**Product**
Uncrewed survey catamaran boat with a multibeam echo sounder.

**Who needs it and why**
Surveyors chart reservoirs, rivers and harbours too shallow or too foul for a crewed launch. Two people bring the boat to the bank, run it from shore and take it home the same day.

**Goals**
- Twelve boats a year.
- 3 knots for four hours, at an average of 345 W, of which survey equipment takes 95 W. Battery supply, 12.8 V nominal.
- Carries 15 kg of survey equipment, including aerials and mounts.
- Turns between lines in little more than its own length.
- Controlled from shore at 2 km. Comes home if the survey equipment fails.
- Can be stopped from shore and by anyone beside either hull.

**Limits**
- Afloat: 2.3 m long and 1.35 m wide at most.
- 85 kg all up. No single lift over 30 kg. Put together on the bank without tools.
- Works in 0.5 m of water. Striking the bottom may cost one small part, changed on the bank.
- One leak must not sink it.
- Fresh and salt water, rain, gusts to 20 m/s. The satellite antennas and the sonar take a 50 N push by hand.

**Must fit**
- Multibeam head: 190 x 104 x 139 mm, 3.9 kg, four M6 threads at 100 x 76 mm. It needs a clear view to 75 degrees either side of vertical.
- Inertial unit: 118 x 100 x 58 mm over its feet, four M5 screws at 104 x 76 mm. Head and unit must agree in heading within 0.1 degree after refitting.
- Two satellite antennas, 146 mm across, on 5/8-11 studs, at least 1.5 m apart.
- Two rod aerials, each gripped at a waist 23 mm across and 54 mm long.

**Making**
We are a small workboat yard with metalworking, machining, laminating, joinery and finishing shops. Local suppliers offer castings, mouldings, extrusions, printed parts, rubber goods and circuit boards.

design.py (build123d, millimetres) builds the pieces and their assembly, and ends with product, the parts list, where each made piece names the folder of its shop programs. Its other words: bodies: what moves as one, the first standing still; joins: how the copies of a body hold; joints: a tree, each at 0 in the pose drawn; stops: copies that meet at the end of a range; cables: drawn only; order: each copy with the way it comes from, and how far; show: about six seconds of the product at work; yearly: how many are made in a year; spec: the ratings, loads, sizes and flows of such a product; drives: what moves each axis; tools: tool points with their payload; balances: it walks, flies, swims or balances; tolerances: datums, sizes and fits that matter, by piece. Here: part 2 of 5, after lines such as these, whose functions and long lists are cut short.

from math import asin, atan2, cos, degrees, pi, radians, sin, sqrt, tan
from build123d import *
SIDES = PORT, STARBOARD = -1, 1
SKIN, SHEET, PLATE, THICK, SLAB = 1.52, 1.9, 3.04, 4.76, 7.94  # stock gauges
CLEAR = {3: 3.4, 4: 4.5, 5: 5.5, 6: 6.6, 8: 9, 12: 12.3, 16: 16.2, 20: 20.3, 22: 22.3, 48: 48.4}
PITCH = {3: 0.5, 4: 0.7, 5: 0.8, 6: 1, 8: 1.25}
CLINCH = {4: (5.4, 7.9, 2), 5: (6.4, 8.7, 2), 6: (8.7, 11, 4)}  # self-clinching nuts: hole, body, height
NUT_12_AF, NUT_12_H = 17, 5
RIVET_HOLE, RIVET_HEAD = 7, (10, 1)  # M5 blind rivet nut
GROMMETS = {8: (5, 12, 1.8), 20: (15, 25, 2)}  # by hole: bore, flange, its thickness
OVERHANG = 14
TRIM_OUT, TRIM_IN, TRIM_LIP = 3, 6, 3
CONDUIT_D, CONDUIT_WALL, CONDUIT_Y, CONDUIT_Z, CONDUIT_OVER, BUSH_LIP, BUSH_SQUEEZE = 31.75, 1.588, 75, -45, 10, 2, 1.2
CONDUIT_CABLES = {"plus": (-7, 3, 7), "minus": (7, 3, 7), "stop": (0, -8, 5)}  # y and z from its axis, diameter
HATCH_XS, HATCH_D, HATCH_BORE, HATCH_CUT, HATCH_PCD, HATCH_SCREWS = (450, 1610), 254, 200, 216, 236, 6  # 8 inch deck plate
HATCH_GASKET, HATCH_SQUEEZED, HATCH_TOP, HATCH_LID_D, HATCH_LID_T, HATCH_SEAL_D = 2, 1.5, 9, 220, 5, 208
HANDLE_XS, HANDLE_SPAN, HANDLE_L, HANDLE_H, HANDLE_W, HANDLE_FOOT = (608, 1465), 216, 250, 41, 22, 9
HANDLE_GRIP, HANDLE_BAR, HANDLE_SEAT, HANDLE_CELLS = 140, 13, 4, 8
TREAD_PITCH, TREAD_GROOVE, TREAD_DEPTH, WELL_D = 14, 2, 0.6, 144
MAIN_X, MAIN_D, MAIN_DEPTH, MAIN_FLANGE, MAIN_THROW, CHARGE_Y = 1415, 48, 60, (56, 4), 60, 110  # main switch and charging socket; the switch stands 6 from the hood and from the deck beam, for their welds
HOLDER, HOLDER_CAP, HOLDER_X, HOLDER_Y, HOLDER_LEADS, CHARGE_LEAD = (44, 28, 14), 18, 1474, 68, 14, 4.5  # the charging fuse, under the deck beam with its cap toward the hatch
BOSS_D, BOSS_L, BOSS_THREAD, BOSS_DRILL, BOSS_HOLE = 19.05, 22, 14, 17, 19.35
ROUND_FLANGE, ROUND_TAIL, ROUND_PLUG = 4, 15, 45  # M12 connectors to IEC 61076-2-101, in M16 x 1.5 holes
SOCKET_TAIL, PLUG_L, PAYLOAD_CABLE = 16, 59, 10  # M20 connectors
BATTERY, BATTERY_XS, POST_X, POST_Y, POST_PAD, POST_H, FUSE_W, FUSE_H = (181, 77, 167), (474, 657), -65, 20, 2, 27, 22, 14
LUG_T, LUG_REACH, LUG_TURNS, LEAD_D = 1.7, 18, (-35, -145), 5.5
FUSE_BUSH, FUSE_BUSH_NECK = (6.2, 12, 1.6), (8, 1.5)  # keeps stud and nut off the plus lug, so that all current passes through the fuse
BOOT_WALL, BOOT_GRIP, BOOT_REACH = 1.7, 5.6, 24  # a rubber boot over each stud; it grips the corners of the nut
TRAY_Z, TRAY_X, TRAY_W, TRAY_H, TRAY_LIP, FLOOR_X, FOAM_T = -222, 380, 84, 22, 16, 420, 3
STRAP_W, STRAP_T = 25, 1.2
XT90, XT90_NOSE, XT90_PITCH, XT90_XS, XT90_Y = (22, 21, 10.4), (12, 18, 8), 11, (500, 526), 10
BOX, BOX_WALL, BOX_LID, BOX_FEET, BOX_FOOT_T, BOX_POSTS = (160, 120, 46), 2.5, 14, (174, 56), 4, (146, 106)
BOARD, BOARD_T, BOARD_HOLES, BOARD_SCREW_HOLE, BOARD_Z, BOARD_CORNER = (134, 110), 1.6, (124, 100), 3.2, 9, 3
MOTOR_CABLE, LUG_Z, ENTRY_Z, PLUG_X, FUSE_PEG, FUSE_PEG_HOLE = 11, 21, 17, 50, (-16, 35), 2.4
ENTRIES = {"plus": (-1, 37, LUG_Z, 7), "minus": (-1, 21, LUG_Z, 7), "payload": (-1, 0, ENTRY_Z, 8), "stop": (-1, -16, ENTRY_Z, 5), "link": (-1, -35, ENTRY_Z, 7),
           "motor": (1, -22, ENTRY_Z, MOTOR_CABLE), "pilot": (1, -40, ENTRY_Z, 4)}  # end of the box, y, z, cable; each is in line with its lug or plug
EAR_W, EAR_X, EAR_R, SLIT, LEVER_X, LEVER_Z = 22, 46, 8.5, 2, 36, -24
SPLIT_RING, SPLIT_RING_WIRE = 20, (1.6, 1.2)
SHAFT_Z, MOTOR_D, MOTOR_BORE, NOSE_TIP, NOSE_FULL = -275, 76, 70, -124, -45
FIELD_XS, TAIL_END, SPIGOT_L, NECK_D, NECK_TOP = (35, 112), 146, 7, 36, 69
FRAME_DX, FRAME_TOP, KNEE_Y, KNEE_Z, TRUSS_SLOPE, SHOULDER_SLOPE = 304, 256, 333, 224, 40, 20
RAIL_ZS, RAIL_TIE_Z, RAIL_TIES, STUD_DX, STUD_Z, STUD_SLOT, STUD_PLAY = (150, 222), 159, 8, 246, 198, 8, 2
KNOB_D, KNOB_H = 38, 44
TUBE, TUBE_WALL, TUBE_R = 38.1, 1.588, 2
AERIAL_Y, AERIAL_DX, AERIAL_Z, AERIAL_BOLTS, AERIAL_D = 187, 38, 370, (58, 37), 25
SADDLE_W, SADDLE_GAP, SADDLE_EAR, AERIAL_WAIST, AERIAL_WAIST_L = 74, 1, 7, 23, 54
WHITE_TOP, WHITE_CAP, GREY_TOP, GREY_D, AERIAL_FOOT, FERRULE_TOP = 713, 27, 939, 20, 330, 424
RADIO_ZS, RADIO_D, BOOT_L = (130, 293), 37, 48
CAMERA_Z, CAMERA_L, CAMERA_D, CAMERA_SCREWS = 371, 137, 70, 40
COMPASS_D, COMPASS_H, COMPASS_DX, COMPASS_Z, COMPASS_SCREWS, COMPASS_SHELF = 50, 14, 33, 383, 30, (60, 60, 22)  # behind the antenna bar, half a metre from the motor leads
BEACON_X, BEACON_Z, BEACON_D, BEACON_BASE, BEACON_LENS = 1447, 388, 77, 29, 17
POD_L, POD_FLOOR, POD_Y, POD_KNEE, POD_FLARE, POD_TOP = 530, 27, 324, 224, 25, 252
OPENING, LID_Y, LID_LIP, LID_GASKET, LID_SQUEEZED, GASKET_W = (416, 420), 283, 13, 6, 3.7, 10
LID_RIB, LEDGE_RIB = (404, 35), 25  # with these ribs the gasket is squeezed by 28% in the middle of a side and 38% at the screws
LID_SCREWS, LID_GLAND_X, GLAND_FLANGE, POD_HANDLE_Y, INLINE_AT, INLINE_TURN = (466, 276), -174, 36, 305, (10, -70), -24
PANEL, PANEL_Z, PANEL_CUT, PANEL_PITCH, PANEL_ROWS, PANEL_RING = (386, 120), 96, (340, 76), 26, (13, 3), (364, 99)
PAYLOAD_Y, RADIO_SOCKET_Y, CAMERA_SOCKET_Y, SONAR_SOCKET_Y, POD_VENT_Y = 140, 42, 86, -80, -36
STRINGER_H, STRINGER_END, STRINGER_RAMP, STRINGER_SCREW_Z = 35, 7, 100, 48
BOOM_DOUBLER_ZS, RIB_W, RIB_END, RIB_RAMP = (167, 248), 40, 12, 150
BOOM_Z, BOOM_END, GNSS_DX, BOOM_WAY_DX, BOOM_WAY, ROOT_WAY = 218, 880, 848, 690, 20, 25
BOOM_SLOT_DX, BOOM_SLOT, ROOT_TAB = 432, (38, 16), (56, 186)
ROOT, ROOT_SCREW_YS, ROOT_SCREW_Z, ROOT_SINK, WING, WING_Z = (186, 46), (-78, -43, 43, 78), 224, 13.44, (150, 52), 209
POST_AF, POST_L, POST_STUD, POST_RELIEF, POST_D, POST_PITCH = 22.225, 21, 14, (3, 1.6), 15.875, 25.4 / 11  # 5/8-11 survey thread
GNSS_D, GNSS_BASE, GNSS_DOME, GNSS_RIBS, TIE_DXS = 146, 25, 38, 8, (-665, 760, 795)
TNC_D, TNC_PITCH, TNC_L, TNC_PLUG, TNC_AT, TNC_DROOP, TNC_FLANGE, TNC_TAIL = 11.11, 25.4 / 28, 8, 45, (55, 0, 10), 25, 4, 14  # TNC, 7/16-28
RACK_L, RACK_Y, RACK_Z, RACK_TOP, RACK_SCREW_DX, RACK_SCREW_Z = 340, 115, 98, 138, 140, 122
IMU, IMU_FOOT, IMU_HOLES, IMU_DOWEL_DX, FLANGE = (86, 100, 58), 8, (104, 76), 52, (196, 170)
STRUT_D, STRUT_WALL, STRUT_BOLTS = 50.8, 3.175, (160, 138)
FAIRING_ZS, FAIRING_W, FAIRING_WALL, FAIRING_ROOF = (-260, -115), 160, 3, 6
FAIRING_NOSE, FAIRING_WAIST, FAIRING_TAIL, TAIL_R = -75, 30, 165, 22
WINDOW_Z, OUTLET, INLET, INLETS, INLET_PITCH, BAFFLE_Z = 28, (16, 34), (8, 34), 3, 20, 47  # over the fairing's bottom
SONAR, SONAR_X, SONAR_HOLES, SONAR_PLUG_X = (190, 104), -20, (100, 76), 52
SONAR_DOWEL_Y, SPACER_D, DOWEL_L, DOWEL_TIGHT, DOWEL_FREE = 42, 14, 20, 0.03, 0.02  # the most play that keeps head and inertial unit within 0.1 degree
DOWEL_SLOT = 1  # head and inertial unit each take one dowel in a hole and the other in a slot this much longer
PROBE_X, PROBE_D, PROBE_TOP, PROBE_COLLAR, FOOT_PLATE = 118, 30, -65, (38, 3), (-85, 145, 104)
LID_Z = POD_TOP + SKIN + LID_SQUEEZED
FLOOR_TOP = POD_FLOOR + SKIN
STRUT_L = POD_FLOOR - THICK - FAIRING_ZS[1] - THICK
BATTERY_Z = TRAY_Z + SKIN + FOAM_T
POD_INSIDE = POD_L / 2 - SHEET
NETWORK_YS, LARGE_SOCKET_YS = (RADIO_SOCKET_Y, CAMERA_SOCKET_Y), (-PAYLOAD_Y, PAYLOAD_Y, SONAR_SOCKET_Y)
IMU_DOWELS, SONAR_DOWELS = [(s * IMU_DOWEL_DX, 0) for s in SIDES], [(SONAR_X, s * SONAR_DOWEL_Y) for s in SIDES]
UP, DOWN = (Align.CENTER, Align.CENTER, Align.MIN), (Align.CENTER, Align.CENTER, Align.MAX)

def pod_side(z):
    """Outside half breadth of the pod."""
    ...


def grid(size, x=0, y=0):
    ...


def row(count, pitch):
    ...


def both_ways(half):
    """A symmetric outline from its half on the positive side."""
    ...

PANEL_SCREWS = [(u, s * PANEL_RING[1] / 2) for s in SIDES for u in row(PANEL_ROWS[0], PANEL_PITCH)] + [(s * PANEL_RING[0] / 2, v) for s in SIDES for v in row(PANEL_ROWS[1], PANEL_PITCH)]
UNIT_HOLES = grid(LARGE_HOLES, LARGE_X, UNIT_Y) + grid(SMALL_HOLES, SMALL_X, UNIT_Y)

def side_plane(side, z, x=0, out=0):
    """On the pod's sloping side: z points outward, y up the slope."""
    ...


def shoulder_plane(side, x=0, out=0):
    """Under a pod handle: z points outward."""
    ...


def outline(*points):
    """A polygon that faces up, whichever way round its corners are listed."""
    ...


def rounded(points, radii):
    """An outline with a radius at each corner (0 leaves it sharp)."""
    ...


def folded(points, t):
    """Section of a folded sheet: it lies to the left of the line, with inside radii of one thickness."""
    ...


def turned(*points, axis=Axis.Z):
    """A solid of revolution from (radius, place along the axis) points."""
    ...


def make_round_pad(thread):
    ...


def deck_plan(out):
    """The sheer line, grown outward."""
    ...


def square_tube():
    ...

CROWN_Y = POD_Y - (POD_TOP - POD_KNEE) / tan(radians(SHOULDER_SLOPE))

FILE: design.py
def make_pod_shell():
    knee = POD_KNEE - 0.15
    with BuildPart() as shell:
        with BuildSketch(Plane.YZ):
            add(folded([(-pod_side(knee), knee), (-pod_side(POD_FLOOR), POD_FLOOR), (pod_side(POD_FLOOR), POD_FLOOR), (pod_side(knee), knee)], SKIN))
        extrude(amount=POD_L / 2, both=True)
        for d, places in ((CLEAR[8], grid(STRUT_BOLTS)), (CLEAR[4], IMU_DOWELS)):
            with Locations(*[(x, y, POD_FLOOR) for x, y in places]):
                Cylinder(d / 2, 4 * SKIN, mode=Mode.SUBTRACT)
        for z, dx, d in ((STUD_Z, STUD_DX, CLEAR[6]), (RACK_SCREW_Z, RACK_SCREW_DX, CLEAR[5])):
            with Locations(*[side_plane(s, z, e * dx) for s in SIDES for e in SIDES]):
                Cylinder(d / 2, 4 * SKIN, mode=Mode.SUBTRACT)
    return shell.part


def make_pod_top():
    with BuildPart() as top:
        with BuildSketch(Plane.YZ):
            add(folded([(-POD_Y, POD_KNEE), (-CROWN_Y, POD_TOP), (CROWN_Y, POD_TOP), (POD_Y, POD_KNEE)], SKIN))
        extrude(amount=POD_L / 2, both=True)
        with BuildSketch(Plane.XY.offset(POD_TOP)):
            RectangleRounded(*OPENING, 15)
            with Locations(*grid(LID_SCREWS)):
                Circle(BOSS_HOLE / 2)  # the bosses stand through, and stop the lid where its gasket is squeezed enough
        extrude(amount=SKIN, mode=Mode.SUBTRACT)
        with Locations(*[shoulder_plane(s, e * HANDLE_SPAN / 2) for s in SIDES for e in SIDES]):
            Cylinder(CLEAR[8] / 2, 4 * SKIN, mode=Mode.SUBTRACT)
    return top.part


def make_stud_pad():  # M6, inside the skin
    return make_round_pad(6)


def make_rib(length, depth):
    """A strip on edge, hanging from z = 0 on the +y side of the x axis."""
    with BuildPart() as rib:
        Box(length, SKIN, depth, align=(Align.CENTER, Align.MIN, Align.MAX))
    return rib.part


def make_lid_rib():  # four make a frame that drops into the opening
    return make_rib(*LID_RIB)


def make_ledge_rib():  # under the gasket, from end wall to end wall
    return make_rib(2 * POD_INSIDE, LEDGE_RIB)


def make_cross_rib():  # under the gasket, between the ledge ribs
    return make_rib(OPENING[1], LEDGE_RIB)


def make_boss_web():  # ties a lid screw's boss to the cross rib and the end wall
    return make_rib(POD_INSIDE - OPENING[0] / 2 - SKIN, LEDGE_RIB)


def boom_holes(screw, way=CLEAR[12]):
    """The root screws and the cable way."""
    return [Pos(y, ROOT_SCREW_Z) * Face(Wire.make_circle(screw / 2)) for y in ROOT_SCREW_YS] + [Pos(0, BOOM_Z) * Face(Wire.make_circle(way / 2))]


def make_pod_end(rear):
    inset = SKIN / cos(radians(POD_FLARE))
    knee = POD_KNEE + inset * tan(radians(SHOULDER_SLOPE)) / (1 + tan(radians(POD_FLARE)) * tan(radians(SHOULDER_SLOPE)))
    half = [(pod_side(FLOOR_TOP) - inset, FLOOR_TOP), (pod_side(knee) - inset, knee), (CROWN_Y, POD_TOP)]
    with BuildPart() as end:
        with BuildSketch():
            add(rounded(both_ways(half), SKIN))
            add(boom_holes(CLEAR[6]), mode=Mode.SUBTRACT)
            if rear:
                with Locations((0, PANEL_Z)):
                    RectangleRounded(*PANEL_CUT, 5, mode=Mode.SUBTRACT)
                    with Locations(*PANEL_SCREWS):
                        Circle(CLEAR[4] / 2, mode=Mode.SUBTRACT)
        extrude(amount=SHEET)
    return end.part


def make_pod_front():
    return make_pod_end(False)


def make_pod_back():
    return make_pod_end(True)


def make_boom_doubler():
    with BuildPart() as doubler:
        with BuildSketch():
            with Locations((0, sum(BOOM_DOUBLER_ZS) / 2)):
                RectangleRounded(ROOT[0] + 20, BOOM_DOUBLER_ZS[1] - BOOM_DOUBLER_ZS[0], 6)
            add(boom_holes(CLINCH[6][0], 12), mode=Mode.SUBTRACT)  # M12 x 1.5 in the middle
        extrude(amount=THICK)
    return doubler.part


def make_end_rib():  # carries the foot of a boom doubler out to the pod's sides
    half = pod_side(BOOM_DOUBLER_ZS[0] - PLATE) - 2 * SKIN
    with BuildPart() as rib:
        with BuildSketch():
            add(outline(*both_ways([(half, 0), (half, RIB_END), (half - RIB_RAMP, RIB_W)])))
        extrude(amount=PLATE)
    return rib.part


def make_stringer():  # stiffens the floor against the sonar strut and holds a rack
    with BuildPart() as stringer:
        with BuildSketch():
            add(outline(*both_ways([(POD_INSIDE, 0), (POD_INSIDE, STRINGER_END), (POD_INSIDE - 2 * THICK, STRINGER_END), (POD_INSIDE - STRINGER_RAMP, STRINGER_H)])))
            with Locations(*[(s * RACK_SCREW_DX, STRINGER_SCREW_Z - FLOOR_TOP) for s in SIDES]):
                Circle(CLEAR[5] / 2, mode=Mode.SUBTRACT)
        extrude(amount=PLATE)
    return stringer.part


def make_panel_frame(hole, t):
    with BuildPart() as frame:
        with BuildSketch():
            RectangleRounded(*PANEL, 4)
            RectangleRounded(*PANEL_CUT, 5, mode=Mode.SUBTRACT)
            with Locations(*PANEL_SCREWS):
                Circle(hole / 2, mode=Mode.SUBTRACT)
        extrude(amount=t)
    return frame.part


def make_panel_backing():  # tapped M4
    return make_panel_frame(4, THICK)


def make_panel_gasket():
    return make_panel_frame(CLEAR[4], HATCH_GASKET)


def make_panel_ring():
    return make_panel_frame(CLEAR[4], SKIN)


def make_rear_panel():
    with BuildPart() as panel:
        with BuildSketch():
            RectangleRounded(*PANEL, 4)
            for d, places in ((CLEAR[4], PANEL_SCREWS), (CLEAR[12], [(0, 0), (POD_VENT_Y, 0)]), (CLEAR[16], [(y, 0) for y in NETWORK_YS]), (CLEAR[20], [(y, 0) for y in LARGE_SOCKET_YS])):
                with Locations(*places):
                    Circle(d / 2, mode=Mode.SUBTRACT)
        extrude(amount=SHEET)
    return panel.part


def make_pod_lid():
    crown = CROWN_Y + (LID_Z - POD_TOP) * tan(radians(SHOULDER_SLOPE / 2))
    edge = LID_Z - (LID_Y - crown) * tan(radians(SHOULDER_SLOPE))
    lip = POD_L / 2 + 1 + SHEET
    with BuildPart() as lid:
        with BuildSketch(Plane.YZ):
            add(folded([(-LID_Y, edge), (-crown, LID_Z), (crown, LID_Z), (LID_Y, edge)], SHEET))
        extrude(amount=lip - SHEET, both=True)
        with BuildSketch(Plane.XZ):
            add(folded([(-lip, LID_Z - LID_LIP), (-lip, LID_Z), (lip, LID_Z), (lip, LID_Z - LID_LIP)], SHEET))
        extrude(amount=crown - 5, both=True)
        with BuildSketch(Plane.XY.offset(LID_Z)):
            for d, places in ((CLEAR[8], grid(LID_SCREWS)), (CLEAR[20], [(LID_GLAND_X, 0)]), (CLEAR[12], [(0, 0)])):
                with Locations(*places):
                    Circle(d / 2)
        extrude(amount=SHEET, mode=Mode.SUBTRACT)
    return lid.part


def make_gland_flange():
    with BuildPart() as flange:
        with BuildSketch():
            RectangleRounded(GLAND_FLANGE, GLAND_FLANGE, 3)
            Circle(CLEAR[20] / 2, mode=Mode.SUBTRACT)
        extrude(amount=SKIN)
    return flange.part


def make_lid_gasket():
    with BuildPart() as gasket:
        with BuildSketch():
            RectangleRounded(OPENING[0] + 2 * GASKET_W, OPENING[1] + 2 * GASKET_W, 15 + GASKET_W)
            RectangleRounded(*OPENING, 15, mode=Mode.SUBTRACT)
        extrude(amount=LID_GASKET)
    return gasket.part


def make_rack():
    wall = lambda z: (pod_side(z) - SKIN / cos(radians(POD_FLARE)), z)
    with BuildPart() as rack:
        with BuildSketch(Plane.YZ):
            add(folded([(RACK_Y, FLOOR_TOP + 3), (RACK_Y, RACK_Z), wall(RACK_Z), wall(RACK_TOP)], SKIN))
        extrude(amount=RACK_L / 2, both=True)
        with Locations(*[(x, y, RACK_Z) for x, y in UNIT_HOLES]):
            Cylinder(CLEAR[4] / 2, 4 * SKIN, mode=Mode.SUBTRACT)
        with Locations(*[side_plane(STARBOARD, RACK_SCREW_Z, e * RACK_SCREW_DX, -SKIN) for e in SIDES], *[Plane((e * RACK_SCREW_DX, RACK_Y, STRINGER_SCREW_Z), z_dir=(0, 1, 0)) for e in SIDES]):
            Cylinder(CLINCH[5][0] / 2, 4 * SKIN, mode=Mode.SUBTRACT)
    return rack.part


def make_floor_plate():  # ties the strut to the inertial unit
    with BuildPart() as plate:
        with BuildSketch():
            RectangleRounded(*FLANGE, 12)
            for d, places in ((CLEAR[8], grid(STRUT_BOLTS)), (5, grid(IMU_HOLES)), (4 - DOWEL_TIGHT, IMU_DOWELS)):
                with Locations(*places):
                    Circle(d / 2, mode=Mode.SUBTRACT)
        extrude(amount=SLAB)
    return plate.part


def make_strut_flange():
    with BuildPart() as flange:
        with BuildSketch():
            RectangleRounded(*FLANGE, 12)
            Circle(STRUT_D / 2 - STRUT_WALL - 12, mode=Mode.SUBTRACT)
            for d, places in ((CLEAR[8], grid(STRUT_BOLTS)), (4 + DOWEL_FREE, IMU_DOWELS)):
                with Locations(*places):
                    Circle(d / 2, mode=Mode.SUBTRACT)
        extrude(amount=THICK)
    return flange.part


def make_strut():
    with BuildPart() as strut:
        with BuildSketch():
            Circle(STRUT_D / 2)
            Circle(STRUT_D / 2 - STRUT_WALL, mode=Mode.SUBTRACT)
        extrude(amount=STRUT_L)
    return strut.part


def make_strut_foot():
    fore, aft, width = FOOT_PLATE
    with BuildPart() as foot:
        with BuildSketch():
            add(rounded([(fore, -width / 2), (SONAR_PLUG_X + 20, -width / 2), (aft, -24), (aft, 24), (SONAR_PLUG_X + 20, width / 2), (fore, width / 2)], 14))
            for d, places in ((CLEAR[6], grid(SONAR_HOLES, SONAR_X)), (6 - DOWEL_TIGHT, SONAR_DOWELS), (22, [(SONAR_PLUG_X, 0)]), (PROBE_D + 0.6, [(PROBE_X, 0)]), (10, [(0, 0)])):
                with Locations(*places):
                    Circle(d / 2, mode=Mode.SUBTRACT)
        extrude(amount=THICK)
    return foot.part


def fairing_plan(inset):
    with BuildSketch() as plan:
        with BuildLine():
            r, tail = FAIRING_W / 2 - inset, TAIL_R - inset
            lean = asin((r - tail) / (FAIRING_TAIL - FAIRING_WAIST))
            hips, tips = [[(x + radius * sin(lean), s * radius * cos(lean)) for s in SIDES] for x, radius in ((FAIRING_WAIST, r), (FAIRING_TAIL, tail))]
            ThreePointArc((FAIRING_NOSE, -r), (FAIRING_NOSE - r, 0), (FAIRING_NOSE, r))
            ThreePointArc(tips[0], (FAIRING_TAIL + tail, 0), tips[1])
            for s, hip, tip in zip(SIDES, hips, tips):
                Line((FAIRING_NOSE, s * r), (FAIRING_WAIST, s * r))
                RadiusArc((FAIRING_WAIST, s * r), hip, s * r)
                Line(hip, tip)
        make_face()
    return plan.sketch


def make_fairing():  # free-flooding: under way, water enters at the nose and runs beside the head, under the baffle, past the probe's tip and out at the tail
    height = FAIRING_ZS[1] - FAIRING_ZS[0]
    with BuildPart() as fairing:
        extrude(fairing_plan(0), amount=-height, dir=(0, 0, 1))
        fillet(fairing.edges().group_by(Axis.Z)[0] + fairing.edges().group_by(Axis.Z)[-1], 5)
        with BuildSketch(Plane.XY.offset(-FAIRING_ROOF)):
            add(fairing_plan(FAIRING_WALL))
        extrude(amount=FAIRING_ROOF + FAIRING_WALL + 1 - height, mode=Mode.SUBTRACT)
        with BuildSketch(Plane.XY.offset(BAFFLE_Z - height)):  # baffle
            add(fairing_plan(FAIRING_WALL))
            with Locations((PROBE_X, 0)):
                Circle(PROBE_D / 2 + 1, mode=Mode.SUBTRACT)
        extrude(amount=FAIRING_WALL, dir=(0, 0, 1))
        with BuildSketch(Plane.XY.offset(-height)):
            with Locations((SONAR_X, 0)):
                RectangleRounded(SONAR[0] + 2, SONAR[1] + 2, 21)
        extrude(amount=BAFFLE_Z + FAIRING_WALL, mode=Mode.SUBTRACT)
        with Locations(*grid(SONAR_HOLES, SONAR_X)):  # the screws pull on spacers, not on the roof
            Hole(SPACER_D / 2 + 0.25, FAIRING_ROOF)
        with Locations(*SONAR_DOWELS):
            Hole(CLEAR[6] / 2, FAIRING_ROOF)
        with Locations((SONAR_PLUG_X, 0)):
            Hole(22 / 2, FAIRING_ROOF)
        with Locations((PROBE_X, 0)):
            CounterBoreHole(PROBE_D / 2 + 0.25, PROBE_COLLAR[0] / 2 + 0.3, PROBE_COLLAR[1], FAIRING_ROOF)
        with BuildSketch(Plane.YZ.offset(FAIRING_NOSE - FAIRING_W / 2)):  # inlets
            with Locations(*[(y, WINDOW_Z - height) for y in row(INLETS, INLET_PITCH)]):
                RectangleRounded(*INLET, 2)
        extrude(amount=4 * FAIRING_WALL, mode=Mode.SUBTRACT)
        with BuildSketch(Plane.YZ.offset(FAIRING_TAIL)):  # outlet
            with Locations((0, WINDOW_Z - height)):
                RectangleRounded(*OUTLET, 2)
        extrude(amount=2 * TAIL_R, mode=Mode.SUBTRACT)
    return fairing.part


BOOM_X = POD_L / 2 + THICK


def boom_drillings():
    """Place from the pod's middle, the face (1 on top, -1 below) and diameter."""
    return [(GNSS_DX, 1, 8.5), (GNSS_DX, -1, 15), (BOOM_WAY_DX, 1, BOOM_WAY)]


def make_boom():
    with BuildPart() as boom:
        with BuildSketch(Plane.YZ.offset(BOOM_X)):
            add(square_tube())
        extrude(amount=BOOM_END - BOOM_X)
        for x, face, d in boom_drillings():
            with Locations((x, 0, face * TUBE / 2)):
                Cylinder(d / 2, 8, mode=Mode.SUBTRACT)
        with BuildSketch(Plane.XZ.offset(TUBE / 2)):  # cable slot
            with Locations((BOOM_SLOT_DX, 0)):
                SlotOverall(*BOOM_SLOT)
        extrude(amount=-TUBE_WALL, mode=Mode.SUBTRACT)
    return boom.part


def make_boom_root():
    with BuildPart() as root:
        with BuildSketch():
            with Locations((0, BOOM_Z)):
                RectangleRounded(*ROOT, 8)
                RectangleRounded(ROOT_TAB[0], BOOM_Z - ROOT_TAB[1], 8, align=(Align.CENTER, Align.MAX))
            add(boom_holes(CLEAR[6], ROOT_WAY), mode=Mode.SUBTRACT)
        extrude(amount=THICK)
        with Locations(*[(y, ROOT_SCREW_Z, THICK) for y in ROOT_SCREW_YS]):
            CounterSinkHole(CLEAR[6] / 2, ROOT_SINK / 2, counter_sink_angle=90)
    return root.part


def make_boom_wing():
    with BuildPart() as wing:
        with BuildSketch():
            add(rounded([(0, 0), (WING[0], 0), (WING[0], 6), (WING[0] / 4, WING[1]), (0, WING[1])], [0, 0, 3, 15, 0]))
        extrude(amount=PLATE / 2, both=True)
    return wing.part


def make_antenna_post():
    relief, neck = POST_RELIEF[0], POST_D / 2 - POST_RELIEF[1]
    with BuildPart() as post:
        with BuildSketch():
            RegularPolygon(POST_AF / 2, 6, major_radius=False)
        extrude(amount=POST_L)
        with Locations((0, 0, POST_L)):
            add(turned((0, 0), (neck, 0), (neck, relief), (POST_D / 2, relief), (POST_D / 2, POST_STUD - 1.5), (POST_D / 2 - 1.5, POST_STUD), (0, POST_STUD)))
        core = (8 - PITCH[8]) / 2 + 0.025
        add(turned((0, 0), (4, 0), (4, BOSS_THREAD), (core, BOSS_THREAD), (core, BOSS_DRILL), (0, BOSS_DRILL + core * tan(radians(20)))), mode=Mode.SUBTRACT)
    return post.part


def make_drive_board():  # H-bridge, latched stop relay, fuses, battery monitor and 5 V rail
    with BuildPart() as board:
        with BuildSketch():
            RectangleRounded(*BOARD, BOARD_CORNER)
            with Locations(*grid(BOARD_HOLES)):
                Circle(BOARD_SCREW_HOLE / 2, mode=Mode.SUBTRACT)
            with Locations(FUSE_PEG):
                Circle(FUSE_PEG_HOLE / 2, mode=Mode.SUBTRACT)
        extrude(amount=BOARD_T)
    return board.part


# ---------------------------------------------------------------- standard parts
def shank(d, length):
    return [(d / 2, -length + 0.6), (d / 2 - 0.6, -length), (0, -length)]


def keyed(body, top, key):
    with BuildPart() as screw:
        add(body)
        with BuildSketch(Plane.XY.offset(top)):
            RegularPolygon(key / 2, 6, major_radius=False)
        extrude(amount=-0.52 * key, mode=Mode.SUBTRACT)
    return screw.part


def make_button_screw(d, length):  # ISO 7380
    head, high, key = {4: (7.6, 2.2, 2.5), 5: (9.5, 2.75, 3), 6: (10.5, 3.3, 4), 8: (14, 4.4, 5)}[d]
    with BuildPart() as screw:
        with BuildSketch(Plane.XZ):
            with BuildLine():
                Polyline((head / 2, 0.15 * high), (head / 2, 0), (d / 2, 0), *shank(d, length), (0, high), (0.62 * key, high))
                RadiusArc((0.62 * key, high), (head / 2, 0.15 * high), 0.6 * head)
            make_face()
        revolve(axis=Axis.Z)
    return keyed(screw.part, high, key)


def make_cap_screw(d, length):  # ISO 4762
    head, key = {3: (5.5, 2.5), 4: (7, 3), 5: (8.5, 4), 6: (10, 5), 8: (13, 6)}[d]
    return keyed(turned((0, d), (head / 2 - d / 10, d), (head / 2, 0.9 * d), (head / 2, 0), (d / 2, 0), *shank(d, length)), d, key)


def make_countersunk_screw(d, length):  # ISO 10642
    return keyed(turned((0, 0), (1.12 * d, 0), (d / 2, -0.62 * d), *shank(d, length)), 0, {4: 2.5, 6: 4}[d])


def make_hexagon(af, high, bore=0):
    with BuildPart() as nut:
        with BuildSketch():
            RegularPolygon(af / 2, 6, major_radius=False)
        extrude(amount=high)
        add(turned((bore / 2, 0), (af / 2, 0), (0.58 * af, 0.045 * af), (0.58 * af, high - 0.045 * af), (af / 2, high), (bore / 2, high)), mode=Mode.INTERSECT)
    return nut.part


def make_hexagon_bolt(d, length):  # ISO 4017
    with BuildPart() as bolt:
        add(make_hexagon(*{6: (10, 4), 8: (13, 5.3)}[d]))
        add(turned((0, 0), (d / 2, 0), *shank(d, length)))
    return bolt.part


def make_thumb_screw():  # DIN 464 M6 x 16
    with BuildPart() as screw:
        add(turned((0, 15), (11.4, 15), (12, 14.4), (12, 10.6), (11.4, 10), (6, 10), (6, 0), (3, 0), *shank(6, 16)))
        with Locations((0, 0, 12.5)), PolarLocations(12, 30):
            Box(0.8, 0.8, 5, rotation=(0, 0, 45), mode=Mode.SUBTRACT)
    return screw.part


def make_lock_nut(d):  # ISO 7040
    af, high, top = {5: (8, 4.7, 6.2), 6: (10, 5.2, 7), 8: (13, 6.8, 9.2)}[d]
    with BuildPart() as nut:
        add(make_hexagon(af, high, d))
        add(turned((d / 2, high), (0.47 * af, high), (0.4 * af, top), (d / 2, top)))
    return nut.part


def make_ring(bore, outside, high):
    return turned((bore / 2, 0), (outside / 2, 0), (outside / 2, high), (bore / 2, high))


def make_clinch_nut(d):
    hole, body, high = CLINCH[d]
    return turned((d / 2, -0.9), (hole / 2, -0.9), (hole / 2, 0), (body / 2, 0), (body / 2, high), (d / 2, high))


def make_rivet_nut():  # as set in the wall of a square tube
    (head, high), body, fold = RIVET_HEAD, RIVET_HOLE / 2, -TUBE_WALL - 1.2
    return turned((2.8, high), (head / 2, high), (head / 2, 0), (body, 0), (body, -TUBE_WALL), (4.7, -TUBE_WALL), (4.7, fold), (body, fold), (body, -9), (2.5, -9), (2.5, -3.5), (2.8, -3.5))


def make_grommet(hole):
    bore, flange, t = GROMMETS[hole]
    with BuildPart() as grommet:
        with Locations((0, 0, t / 2), (0, 0, -TUBE_WALL - t / 2)):
            Cylinder(flange / 2, t)
        fillet(grommet.edges().filter_by(GeomType.CIRCLE), 0.4 * t)
        Cylinder(hole / 2, TUBE_WALL, align=DOWN)
        Hole(bore / 2)
    return grommet.part


def make_pin(d, length):
    return turned((0, 0), (d / 2, 0), (d / 2, length - 0.4), (d / 2 - 0.4, length), (0, length))


def make_o_ring(bore, cord):
    with BuildPart() as seal:
        Torus((bore + cord) / 2, cord / 2)
    return seal.part


def make_gland(d, tail, af, high, cable):
    with BuildPart() as gland:
        add(make_hexagon(af, 3.5))
        add(turned((0, -tail), (d / 2, -tail), (d / 2, 6), (0.55 * af, 6), (0.55 * af, high - 6), (0.5 * af, high - 2), (0.38 * af, high), (0, high)))
        with Locations((0, 0, (high + 1) / 2)), PolarLocations(0.55 * af + 0.6, 6):
            Cylinder(1.6, high - 11, mode=Mode.SUBTRACT)
        Hole(cable / 2)
    return gland.part


def make_eye(d, length, collar, outer, inner, rise):
    with BuildPart() as eye:
        add(turned((0, 6), (0.14 * collar, 6), (collar / 2, 2.7), (collar / 2, 0), (d / 2, 0), *shank(d, length)))
        with Locations(Location((0, 0, rise), (90, 0, 0))):
            Torus((outer + inner) / 4, (outer - inner) / 4)
    return eye.part


def make_split_ring():  # its two turns are drawn closed
    wide, thick = SPLIT_RING_WIRE
    with BuildPart() as ring:
        with BuildSketch(Plane.XZ):
            with Locations(*[((SPLIT_RING - wide) / 2, s * 0.48 * thick) for s in SIDES]):
                RectangleRounded(wide, thick, 0.3 * thick)
        revolve(axis=Axis.Z)
    return ring.part


def make_knob(d, low, high, lobes):
    with BuildPart() as knob:
        add(turned((0, 0), (0.26 * d, 0), (0.26 * d, low - 3), (d / 2, low), (d / 2, high - 2), (d / 2 - 2, high), (0, high)))
        with Locations((0, 0, high / 2)), PolarLocations(d / 2 + 0.7 * d / lobes, lobes):
            Cylinder(1.3 * d / lobes, high, mode=Mode.SUBTRACT)
    return knob.part


def make_bridge_knob():
    with BuildPart() as knob:
        add(make_knob(KNOB_D, KNOB_H - 14, KNOB_H, 18))
        add(turned((0, 0), (4, 0), *shank(8, 20)))
    return knob.part


def make_thumb_nut():
    with BuildPart() as knob:
        add(make_knob(32, 10, 20, 7))
        Hole(6 / 2)
    return knob.part


def make_lid_screw():
    with BuildPart() as screw:
        add(turned((0, 10), (9, 10), (11, 4), (15, 2), (15, 0), (4, 0), *shank(8, 12)))
        with BuildSketch(Plane.XZ):
            with Locations((0, 17)):
                RectangleRounded(34, 18, 6)
                RectangleRounded(25, 9, 3, mode=Mode.SUBTRACT)
        extrude(amount=2.5, both=True)
    return screw.part


def make_handle():
    end, grip, knee, top = HANDLE_L / 2, HANDLE_GRIP / 2, HANDLE_SPAN / 2 - 12, HANDLE_H
    upper, lower = both_ways([(end, 0), (end, HANDLE_FOOT), (knee, HANDLE_FOOT), (grip + 6, top)]), [(knee - 10, 0), (grip, top - HANDLE_BAR)]
    with BuildPart() as handle:
        with BuildSketch(Plane.XZ):
            add(rounded(upper + both_ways(lower)[::-1], [0, 2, 5, 18, 18, 5, 2, 0, 0, 10, 10, 0]))
        extrude(amount=HANDLE_W / 2, both=True)
        chamfer(handle.faces().filter_by(Axis.Y).edges(), 1.2)
        with Locations(*[(s * HANDLE_SPAN / 2, 0, HANDLE_FOOT) for s in SIDES]):
            CounterBoreHole(CLEAR[8] / 2, 7.5, HANDLE_FOOT - HANDLE_SEAT)
        with BuildSketch(Plane.XY.offset(top - 4)):  # ribs under the grip
            with Locations(*[(x, 0) for x in row(HANDLE_CELLS, 16)]):
                Rectangle(14, HANDLE_W - 7)
        extrude(amount=-HANDLE_BAR, mode=Mode.SUBTRACT)
    return handle.part


# ---------------------------------------------------------------- bought deck fittings and electrics
def make_edge_trim():
    with BuildPart() as trim:
        extrude(deck_plan(OVERHANG + TRIM_OUT), amount=SKIN / 2 + TRIM_LIP, both=True)
        fillet(trim.faces().filter_by(Axis.Z).edges(), 2.5)
        extrude(deck_plan(OVERHANG - TRIM_IN), amount=10, both=True, mode=Mode.SUBTRACT)
        extrude(deck_plan(OVERHANG), amount=SKIN / 2, both=True, mode=Mode.SUBTRACT)
    return trim.part


def make_hatch_ring():
    bore, rim, seal = HATCH_BORE / 2, HATCH_D / 2, HATCH_SEAL_D / 2
    with BuildPart() as hatch:
        add(turned((bore, -12), (HATCH_CUT / 2 - 2, -12), (HATCH_CUT / 2 - 2, HATCH_SQUEEZED), (rim, HATCH_SQUEEZED), (rim, HATCH_TOP - 3), (rim - 3, HATCH_TOP),
                   (seal + 2, HATCH_TOP), (seal + 2, HATCH_TOP - 2.3), (seal - 2, HATCH_TOP - 2.3), (seal - 2, HATCH_TOP), (bore, HATCH_TOP)))
        with Locations((0, 0, HATCH_TOP)), PolarLocations(HATCH_PCD / 2, HATCH_SCREWS):
            CounterSinkHole(CLEAR[4] / 2, 8.96 / 2, counter_sink_angle=90)
    return hatch.part


def make_hatch_lid():
    bore, rim = HATCH_BORE / 2, HATCH_LID_D / 2
    with BuildPart() as lid:
        add(turned((0, HATCH_LID_T), (rim - 2, HATCH_LID_T), (rim, HATCH_LID_T - 2), (rim, 0), (bore, 0), (bore, -10), (0, -10)))
        with BuildSketch(Plane.XY.offset(HATCH_LID_T)):  # finger wells
            Circle(WELL_D / 2)
            Rectangle(HATCH_BORE, 26, mode=Mode.SUBTRACT)
            fillet(vertices(), 8)
        extrude(amount=-10, mode=Mode.SUBTRACT)
        with BuildSketch(Plane.XY.offset(HATCH_LID_T).rotated((0, 0, 45))):  # non-slip diamonds
            Circle(rim - 5)
            with GridLocations(TREAD_PITCH, TREAD_PITCH, *[int(HATCH_LID_D / TREAD_PITCH)] * 2):
                Rectangle(TREAD_PITCH - TREAD_GROOVE, TREAD_PITCH - TREAD_GROOVE, mode=Mode.SUBTRACT)
        extrude(amount=-TREAD_DEPTH, mode=Mode.SUBTRACT)
    return lid.part


def make_stop_body():
    with BuildPart() as body:
        add(turned((0, 15), (13.5, 15), (13.5, 0), (11, 0), (11, -14), (10, -14), (10, -38), (0, -38)))
        add(turned((13, 5), (14, 5), (14, 5.8), (13, 5.8)), mode=Mode.SUBTRACT)  # seam of the collar
        with Locations((0, 0, 15)):
            Hole(8, 12)
    return body.part


def make_stop_head():
    with BuildPart() as head:
        with BuildSketch(Plane.XZ):
            with BuildLine():
                Polyline((18, 32.5), (18, 30), (14.5, 28), (14.5, 18), (7.9, 18), (7.9, 7), (0, 7), (0, 36))
                TangentArc((0, 36), (18, 32.5), tangent=(1, 0))
            make_face()
            fillet(vertices().group_by(Axis.X)[-1], 1.2)
        revolve(axis=Axis.Z)
    return head.part


def make_main_switch():
    r, (flange, t) = MAIN_D / 2, MAIN_FLANGE
    with BuildPart() as switch:
        add(turned((0, -MAIN_DEPTH), (r - 1, -MAIN_DEPTH), (r - 1, -14), (r, -14), (r, 0), (flange / 2, 0), (flange / 2, t - 1), (flange / 2 - 1, t), (5, t), (5, -8), (0, -8)))
        with Locations((0, 0, t)), PolarLocations(r, 3, angular_range=3 * MAIN_THROW):  # run, off, charge
            Box(4, 1, 1, mode=Mode.SUBTRACT)
    return switch.part


def make_main_knob():
    seat = MAIN_FLANGE[1] + 0.3
    with BuildPart() as knob:
        add(turned((0, -7), (4.95, -7), (4.95, seat), (18, seat), (18, seat + 3), (0, seat + 3)))
        with BuildSketch(Plane.XY.offset(seat + 3)):
            add(rounded(both_ways([(5, -18), (5, 10), (1.5, 21)]), 1), rotation=-90)
        extrude(amount=14)
    return knob.part


def make_large_socket():
    with BuildPart() as socket:
        add(turned((0, -SOCKET_TAIL), (10, -SOCKET_TAIL), (10, 0), (15, 0), (15, 3), (12, 3), (12, 20), (0, 20)))
        with Locations((0, 0, 20)):
            Hole(9, 12)
    return socket.part


def make_large_plug(cable):  # origin on its socket's seat
    with BuildPart() as plug:
        add(turned((0, 8), (8.9, 8), (8.9, 20), (12, 20), (12, 8), (15, 8), (15, 25), (11, 27), (11, 40), (12.5, 41), (12.5, PLUG_L - 5), (9, PLUG_L), (0, PLUG_L)))
        with Locations((0, 0, PLUG_L)):
            Hole(cable / 2, 12)
    return plug.part


def make_charge_cap():
    return turned((0, 20), (12, 20), (12, 8), (15, 8), (15, 22), (14, 23), (0, 23))


def make_plug(af, high):  # M12 x 1.5
    with BuildPart() as plug:
        add(make_hexagon(af, high))
        add(turned((0, 0), (6, 0), *shank(12, 10)))
    return plug.part


def make_round_socket():
    return turned((0, -ROUND_TAIL), (8, -ROUND_TAIL), (8, 0), (10, 0), (10, ROUND_FLANGE), (6, ROUND_FLANGE), (6, -5), (0, -5))


def make_round_plug():  # origin on its socket's seat
    front, back = ROUND_FLANGE, ROUND_FLANGE + ROUND_PLUG
    return turned((0, -4), (6, -4), (6, front), (9.5, front), (9.5, front + 9), (8, front + 9), (8, front + 11), (9.5, front + 11), (9.5, back - 12), (8, back - 11), (8, back - 2), (6, back), (0, back))


def make_antenna_socket():  # a feed-through
    with BuildPart() as socket:
        add(make_hexagon(NUT_12_AF, TNC_FLANGE))
        add(turned((0, -TNC_TAIL), (6, -TNC_TAIL), (6, TNC_FLANGE), (TNC_D / 2, TNC_FLANGE), (TNC_D / 2, TNC_FLANGE + TNC_L), (0, TNC_FLANGE + TNC_L)))
    return socket.part


def make_antenna_plug():  # origin at the root of its socket's thread
    return turned((0, TNC_L), (TNC_D / 2, TNC_L), (TNC_D / 2, 1), (7.2, 1), (7.2, 13), (5.5, 14), (5.5, 20), (3.2, TNC_PLUG), (0, TNC_PLUG))

def xt90_nose(grip=0):
    """The keyed outline, across the plug."""
    w, h, key = XT90_NOSE[1] / 2 + grip, XT90_NOSE[2] / 2 + grip, 2.5
    return Plane.YZ * Pos(0, XT90[2] / 2) * outline((w, -h), (w, h), (key - w, h), (-w, h - key), (-w, key - h), (key - w, -h))


def make_battery_socket():
    with BuildPart() as socket:
        with Locations((XT90[0] / 2, 0)):
            add(make_case(XT90, corner=2))
        extrude(xt90_nose(), amount=XT90_NOSE[0], mode=Mode.SUBTRACT)
    return socket.part


def make_battery_plug():
    with BuildPart() as plug:
        with Locations((-XT90[0] / 2, 0)):
            add(make_case(XT90, corner=2))
        extrude(xt90_nose(grip=0.02), amount=XT90_NOSE[0] - 0.5)
    return plug.part


def make_conduit_bush():  # seals round each cable, and so keeps the compartments apart; x is up
    bore = CONDUIT_D / 2 - CONDUIT_WALL
    with BuildPart() as bush:
        add(turned((0, -16), (bore - 1, -16), (bore + BUSH_SQUEEZE, -12), (bore + BUSH_SQUEEZE, -2), (bore, -1), (bore, 0), (CONDUIT_D / 2, 0), (CONDUIT_D / 2, BUSH_LIP), (0, BUSH_LIP)))
        for y, z, d in CONDUIT_CABLES.values():
            with Locations((z, y)):
                Hole(d / 2)
    return bush.part


def make_coax_socket():
    with BuildPart() as socket:
        add(make_hexagon(18, 8))
        add(turned((0, -10), (6, -10), (6, 8), (9, 8), (9, 26), (6.5, 26), (6.5, 30), (8, 30), (8, 42), (4, 42), (4, 34), (0, 34)))
    return socket.part


def make_inline_connector():
    with BuildPart() as connector:
        add(turned((0, -65), (4, -65), (6.5, -48), (6.5, -22), (9, -22), (9, -2), (7.5, -2), (7.5, 2), (9, 2), (9, 22), (6.5, 22), (6.5, 48), (4, 65), (0, 65), axis=Axis.X))
        with Locations((0, 0, -11)):
            Box(24, 16, 4, align=UP)
    return connector.part


def make_case(size, holes=None, corner=6):
    """A boxed unit, with M4 threads in its underside."""
    with BuildPart() as case:
        with BuildSketch():
            RectangleRounded(*size[:2], corner)
        extrude(amount=size[2])
        chamfer(case.edges().group_by(Axis.Z)[-1], 1.5)
        if holes:
            with Locations(*grid(holes)):
                Cylinder(2, 10, align=UP, mode=Mode.SUBTRACT)
            with BuildSketch(Plane.XY.offset(size[2])):  # cooling ribs
                with Locations(*[(0, y) for y in row(int(size[1] / 12) - 1, 12)]):
                    Rectangle(size[0] - 24, 6)
            extrude(amount=-4, mode=Mode.SUBTRACT)
    return case.part


def make_battery():
    with BuildPart() as battery:
        add(make_case(BATTERY, corner=4))
        with Locations(*[(POST_X, s * POST_Y, BATTERY[2]) for s in SIDES]):
            Box(FUSE_W, FUSE_W, POST_PAD, align=UP)
            Cylinder(3, POST_H, align=UP)
        with Locations(*[(POST_X + s * (FUSE_W / 2 + 1.2), POST_Y, BATTERY[2]) for s in SIDES]):  # ribs beside the plus terminal
            Box(2, FUSE_W, POST_PAD + 4, align=UP)
    return battery.part


def make_terminal_fuse():
    with BuildPart() as fuse:
        add(make_case((FUSE_W, FUSE_W, FUSE_H), corner=3))
        Hole(6.4 / 2)
    return fuse.part


def make_fuse_bush():
    (bore, outside, high), (neck, long) = FUSE_BUSH, FUSE_BUSH_NECK
    return turned((bore / 2, -long), (neck / 2, -long), (neck / 2, 0), (outside / 2, 0), (outside / 2, high), (bore / 2, high))


def make_lug(stud):
    with BuildPart() as lug:
        with BuildSketch():
            Circle({6: 5, 8: 7}[stud])
            Rectangle(10, LEAD_D, align=(Align.MIN, Align.CENTER))
            Circle((stud + 0.4) / 2, mode=Mode.SUBTRACT)
        extrude(amount=LUG_T)
        with BuildSketch(Plane.YZ.offset(LUG_REACH)):
            with Locations((0, LEAD_D / 2)):
                Circle(LEAD_D / 2 - 0.1)
        extrude(amount=-9)
    return lug.part


def make_stud_boot(stud, nut_top, foot):
    """Over a stud, its nut and its lug, with a tunnel for the lead; foot is the room round the lug's eye. Origin under the lug"""
    (wide, high), top = foot, stud + 0.3
    with BuildPart() as boot:
        Cylinder(wide + BOOT_WALL, top + BOOT_WALL, align=UP)
        fillet(boot.edges().sort_by(Axis.Z)[-1], BOOT_WALL)
        for grow, mode in ((BOOT_WALL, Mode.ADD), (0, Mode.SUBTRACT)):
            with BuildSketch(Plane.YZ):
                r = LEAD_D / 2 + 0.1 + grow
                add(rounded([(-r, 0), (r, 0), (r, LEAD_D / 2 + r), (-r, LEAD_D / 2 + r)], [0, 0, r - 0.5, r - 0.5]))
            extrude(amount=BOOT_REACH, mode=mode)
        add(turned((0, 0), (wide, 0), (wide, high), (BOOT_GRIP, high), (BOOT_GRIP, nut_top), (3.2, nut_top), (3.2, top), (0, top)), mode=Mode.SUBTRACT)
    return boot.part


def make_terminal_boot():
    return make_stud_boot(POST_H - POST_PAD, LUG_T + 7.2, (6.5, LUG_T))


def make_fuse_boot():
    return make_stud_boot(POST_H - POST_PAD - FUSE_H, LUG_T + FUSE_BUSH[2] + 7.2, (7.3, LUG_T + FUSE_BUSH[2] + 0.2))


def make_fuse_holder():  # its mount lies on z = 0 and its cap toward +x
    with BuildPart() as holder:
        add(make_case(HOLDER, corner=4))
        with Locations((HOLDER[0] / 2 - HOLDER_CAP, 0, HOLDER[2])):  # seam of the cap
            Box(0.8, HOLDER[1], 1.6, mode=Mode.SUBTRACT)
    return holder.part


def make_battery_strap():
    top = BATTERY_Z + BATTERY[2] - TRAY_Z
    with BuildPart() as strap:
        with BuildSketch(Plane.YZ):
            loop = add(outline(*both_ways([(TRAY_W / 2, 0), (TRAY_W / 2, TRAY_H), (BATTERY[1] / 2, top)])))
            offset(amount=STRAP_T)
            add(loop, mode=Mode.SUBTRACT)
        extrude(amount=STRAP_W / 2, both=True)
    return strap.part


def make_drive_box():
    with BuildPart() as box:
        with BuildSketch():
            RectangleRounded(*BOX[:2], 6)
        extrude(amount=BOX[2])
        with BuildSketch():
            RectangleRounded(BOX_FEET[0] + 12, BOX_FEET[1] + 16, 6)
        extrude(amount=BOX_FOOT_T)
        with BuildSketch(Plane.XY.offset(BOX_WALL)):
            RectangleRounded(BOX[0] - 2 * BOX_WALL, BOX[1] - 2 * BOX_WALL, 3.5)
            with Locations(*grid(BOX_POSTS)):
                Rectangle(10, 10, mode=Mode.SUBTRACT)
        extrude(amount=BOX[2], mode=Mode.SUBTRACT)
        with Locations(*[(x, y, BOARD_Z) for x, y in grid(BOARD_HOLES)]):
            Cylinder(3.5, BOARD_Z - 1, align=DOWN)
            Cylinder(1.5, BOARD_Z - 1.5, align=DOWN, mode=Mode.SUBTRACT)
        with Locations(*[(x, y, BOX[2]) for x, y in grid(BOX_POSTS)]):
            Hole(2, 12)
        with Locations(*grid(BOX_FEET)):
            Hole(CLEAR[4] / 2)
        for end, y, z, d in ENTRIES.values():  # membrane entries
            with Locations(Location((end * BOX[0] / 2, y, z), (0, 90, 0))):
                Cylinder(d / 2 + 0.1, 4 * BOX_WALL, mode=Mode.SUBTRACT)
    return box.part


def make_drive_box_lid():
    with BuildPart() as lid:
        add(make_case((*BOX[:2], BOX_LID)))
        with BuildSketch():
            RectangleRounded(BOX[0] - 2 * BOX_WALL, BOX[1] - 2 * BOX_WALL, 3.5)
            with Locations(*grid(BOX_POSTS)):
                Rectangle(10, 10, mode=Mode.SUBTRACT)
        extrude(amount=BOX_LID - BOX_WALL, mode=Mode.SUBTRACT)
        with Locations(*[(x, y, BOX_LID) for x, y in grid(BOX_POSTS)]):
            CounterBoreHole(CLEAR[4] / 2, 3.9, BOX_LID - 8)
    return lid.part


def make_inertial_unit():
    with BuildPart() as unit:
        add(make_case(IMU))
        add(make_case((IMU_HOLES[0] + 14, IMU[1], IMU_FOOT)))
        with Locations(*grid(IMU_HOLES)):
            Hole(CLEAR[5] / 2)
        with Locations(IMU_DOWELS[0]):
            Hole((4 + DOWEL_FREE) / 2)
        with BuildSketch():
            with Locations(IMU_DOWELS[1]):
                SlotCenterToCenter(DOWEL_SLOT, 4 + DOWEL_FREE)
        extrude(amount=IMU_FOOT, mode=Mode.SUBTRACT)
    return unit.part


def make_sonar_head():  # origin on its top face
    with BuildPart() as head:
        with BuildSketch():
            with Locations((SONAR_X, 0)):
                RectangleRounded(*SONAR, 20)
        extrude(amount=FAIRING_ZS[0] - FAIRING_ZS[1] + FAIRING_ROOF)
        fillet(head.edges().group_by(Axis.Z)[0], 4)
        with Locations(*grid(SONAR_HOLES, SONAR_X)):
            Hole(3, 14)
        with BuildSketch():
            with Locations(SONAR_DOWELS[0]):
                Circle((6 + DOWEL_FREE) / 2)
            with Locations(SONAR_DOWELS[1]):
                SlotCenterToCenter(DOWEL_SLOT, 6 + DOWEL_FREE, rotation=90)
        extrude(amount=-12, mode=Mode.SUBTRACT)
        with Locations((SONAR_PLUG_X, 0)):
            Cylinder(10, 30, align=UP)
    return head.part


def make_probe():  # origin on the fairing's top
    top, (collar, deep) = PROBE_TOP - FAIRING_ZS[1], PROBE_COLLAR
    return turned((0, top + 20), (6, top + 20), (6, top), (PROBE_D / 2, top), (PROBE_D / 2, 0), (collar / 2, 0), (collar / 2, -deep), (PROBE_D / 2, -deep), (PROBE_D / 2, -100), (6, -102), (6, -130), (0, -130))


TNC_SEAT = Location(TNC_AT, (0, 90 + TNC_DROOP, 0))


def make_gnss_base():
    with BuildPart() as base:
        add(turned((0, POST_STUD + 3), (POST_D / 2, POST_STUD + 3), (POST_D / 2, 0), (17, 0), (17, 5), (40, 7), (60, GNSS_BASE - 1), (GNSS_D / 2 - 3, GNSS_BASE - 1), (GNSS_D / 2 - 3, GNSS_BASE + 4), (0, GNSS_BASE + 4)))
        for k in range(GNSS_RIBS):
            with BuildSketch(Plane.XZ.rotated((0, 0, (k + 0.5) * 360 / GNSS_RIBS))):
                add(outline((16, 2), (41, 4), (63, GNSS_BASE - 0.5), (16, GNSS_BASE - 0.5)))
            extrude(amount=1.5, both=True)
        with Locations(TNC_SEAT):
            Cylinder(8, 16, align=DOWN)
            Cylinder(TNC_D / 2, TNC_L, align=UP)
    return base.part


def make_gnss_dome():
    rim = GNSS_D / 2
    with BuildPart() as dome:
        with BuildSketch(Plane.XZ):
            with BuildLine():
                Polyline((0, GNSS_DOME), (0, 4), (rim - 3, 4), (rim - 3, 0), (rim, 0), (rim, 7))
                Spline((rim, 7), (0.72 * rim, 0.77 * GNSS_DOME), (0, GNSS_DOME), tangents=((-0.25, 1), (-1, 0)))
            make_face()
        revolve(axis=Axis.Z)
    return dome.part


def make_compass():
    with BuildPart() as compass:
        Cylinder(COMPASS_D / 2, COMPASS_H, align=UP)
        fillet(compass.edges().sort_by(Axis.Z)[-1], 4)
        with Locations(*[(s * COMPASS_SCREWS / 2, 0) for s in SIDES]):
            Cylinder(2, 8, align=UP, mode=Mode.SUBTRACT)
    return compass.part


def make_boom_plug():
    with BuildPart() as plug:
        add(make_case((TUBE, TUBE, 6), corner=TUBE_R + 1))
        with BuildSketch():
            RectangleRounded(TUBE - 2 * TUBE_WALL, TUBE - 2 * TUBE_WALL, 2)
            Rectangle(TUBE - 8, TUBE - 8, mode=Mode.SUBTRACT)
        extrude(amount=-12)
    return plug.part


def make_cable_tie():
    with BuildPart() as tie:
        with BuildSketch(Plane.YZ):
            RectangleRounded(TUBE + 2.4, TUBE + 2.4, TUBE_R + 1.2)
            with Locations((TUBE / 2 - 6, TUBE / 2 + 2.5)):
                Rectangle(6, 4)
            RectangleRounded(TUBE, TUBE, TUBE_R, mode=Mode.SUBTRACT)
        extrude(amount=2.4, both=True)
    return tie.part


def aerial_foot():
    """The sleeve at the foot of an aerial, with the waist that its clamp grips."""
    r, waist, low, high = AERIAL_D / 2, AERIAL_WAIST / 2, AERIAL_Z - AERIAL_WAIST_L / 2, AERIAL_Z + AERIAL_WAIST_L / 2
    return [(0, AERIAL_FOOT), (r, AERIAL_FOOT), (r, low), (waist, low), (waist, high), (r, high)]


def make_white_aerial():
    r, top = AERIAL_D / 2, WHITE_TOP - WHITE_CAP
    return turned(*aerial_foot(), (r, top), (r - 2, top), (r - 2, top + 10), (0, top + 10))


def make_aerial_cap():
    r, top = AERIAL_D / 2, WHITE_TOP - WHITE_CAP
    return turned((0, top + 10), (r - 2, top + 10), (r - 2, top), (r + 0.5, top), (r + 0.5, WHITE_TOP - 2), (r - 1.5, WHITE_TOP), (0, WHITE_TOP))


def make_n_connector():
    with BuildPart() as connector:
        add(turned((0, AERIAL_FOOT), (8, AERIAL_FOOT), (8, 318), (10, 318), (10, 302), (8, 302), (8, RADIO_ZS[1]), (0, RADIO_ZS[1])))
    return connector.part


def make_aerial_boot():
    top = RADIO_ZS[1]
    return turned((7.5, top + 7), (9.5, top + 7), (9.5, top - 3), (6, top - 8), (3.5, top - BOOT_L), (2.5, top - BOOT_L), (2.5, top), (7.5, top))  # stretched over the 16 mm plug


def make_radio():
    low, high = RADIO_ZS
    return turned((0, high), (RADIO_D / 2 - 2, high), (RADIO_D / 2, high - 2), (RADIO_D / 2, low + 40), (RADIO_D / 2 - 2, low + 38), (RADIO_D / 2 - 2, low + 12), (8, low), (0, low))


def make_grey_aerial():
    r = GREY_D / 2
    return turned((0, FERRULE_TOP), (r, FERRULE_TOP), (r, GREY_TOP - 20), (r + 1.5, GREY_TOP - 20), (r + 1.5, GREY_TOP - 2), (r - 1, GREY_TOP), (0, GREY_TOP))


def make_aerial_ferrule():
    return turned(*aerial_foot(), (AERIAL_D / 2, FERRULE_TOP), (0, FERRULE_TOP))


def make_camera_body():  # it looks along z
    r = CAMERA_D / 2
    with BuildPart() as camera:
        with BuildSketch(Plane.XZ):
            add(rounded([(0, 0), (31, 0), (31, 22), (19, 26), (19, 44), (14, 50), (14, 58), (r, 62), (r, CAMERA_L), (r - 6, CAMERA_L), (r - 6, CAMERA_L - 8), (0, CAMERA_L - 8)], [0, 0, 8, 2, 6, 0, 0, 20, 4, 0, 0, 0]))
        revolve(axis=Axis.Z)
        for seam_r, z in ((31, 8), (r, CAMERA_L - 14)):  # seams of the foot and the bezel
            add(turned((seam_r - 0.8, z), (seam_r + 1, z), (seam_r + 1, z + 1), (seam_r - 0.8, z + 1)), mode=Mode.SUBTRACT)
        with Locations((-19, 0, 34)):  # notch under the swivel's collar
            Box(8, 16, 8, mode=Mode.SUBTRACT)
        with Locations(*[(0, s * CAMERA_SCREWS / 2) for s in SIDES]):
            Cylinder(2.5, 12, align=UP, mode=Mode.SUBTRACT)
    return camera.part


def make_camera_face():
    r = CAMERA_D / 2 - 6
    return turned((0, CAMERA_L - 8), (r, CAMERA_L - 8), (r, CAMERA_L - 1), (r - 3, CAMERA_L - 1), (r - 5, CAMERA_L - 4), (13, CAMERA_L - 4), (12, CAMERA_L - 2), (8, CAMERA_L - 2), (6, CAMERA_L - 5), (0, CAMERA_L - 4))


def make_beacon_base():
    r = BEACON_D / 2
    with BuildPart() as base:
        add(turned((2.5, -10), (6, -10), (6, 0), (r - 5, 0), (r, 5), (r, BEACON_BASE), (0, BEACON_BASE), (0, 4), (2.5, 4)))
        with PolarLocations(r, 12):  # grip flutes
            Box(2, 8, 0.6 * BEACON_BASE, align=UP, mode=Mode.SUBTRACT)
    return base.part


def make_beacon_lens():
    r = BEACON_D / 2 - 1.5
    with BuildPart() as lens:
        with BuildSketch(Plane.XZ):
            with BuildLine():
                Polyline((r - 2, BEACON_LENS - 3), (r, 0), (0, 0), (0, BEACON_LENS))
                TangentArc((0, BEACON_LENS), (r - 2, BEACON_LENS - 3), tangent=(1, 0))
            make_face()
            fillet(vertices().sort_by(Axis.Y)[-2], 2.5)
        revolve(axis=Axis.Z)
        with Locations((0, 0, 1.5)), PolarLocations(r + 1, 24):  # flutes
            Cylinder(1.6, BEACON_LENS, rotation=(0, -8, 0), align=UP, mode=Mode.SUBTRACT)
        Cylinder(r - 5, BEACON_LENS - 5, align=UP, mode=Mode.SUBTRACT)
    return lens.part


def make_cam_lever():  # its stud points to -z, and the lever lies along y
    with BuildPart() as lever:
        with BuildSketch(Plane.YZ):
            with Locations((0, 11)):
                Circle(8.5)
            add(rounded([(0, 19.5), (14, 27), (46, 29), (68, 22), (67, 18.5), (45, 24), (16, 20), (4, 8)], [0, 20, 40, 1, 1, 40, 14, 0]))
        extrude(amount=10, both=True)
        with BuildSketch():  # it ends in an eye
            Rectangle(13, 2 * 57)
            with Locations((0, 57)):
                Circle(9.5)
                Circle(5, mode=Mode.SUBTRACT)
        extrude(amount=30, mode=Mode.INTERSECT)
        add(turned((0, 4), (7, 4), (7, 0), (3, 0), *shank(6, EAR_W + 10)))
    return lever.part


# ---------------------------------------------------------------- the bought thruster: x along its shaft, origin under the leg
def along_shaft(*points):
    return turned(*points, axis=Axis.X)


def spigot(x, way):
    """A housing's register in the field tube, with the groove of its O-ring."""
    r = MOTOR_BORE / 2
    return [(r, x), (r, x + way * 2), (r - 1.5, x + way * 2), (r - 1.5, x + way * 4.8), (r, x + way * 4.8), (r, x + way * SPIGOT_L)]
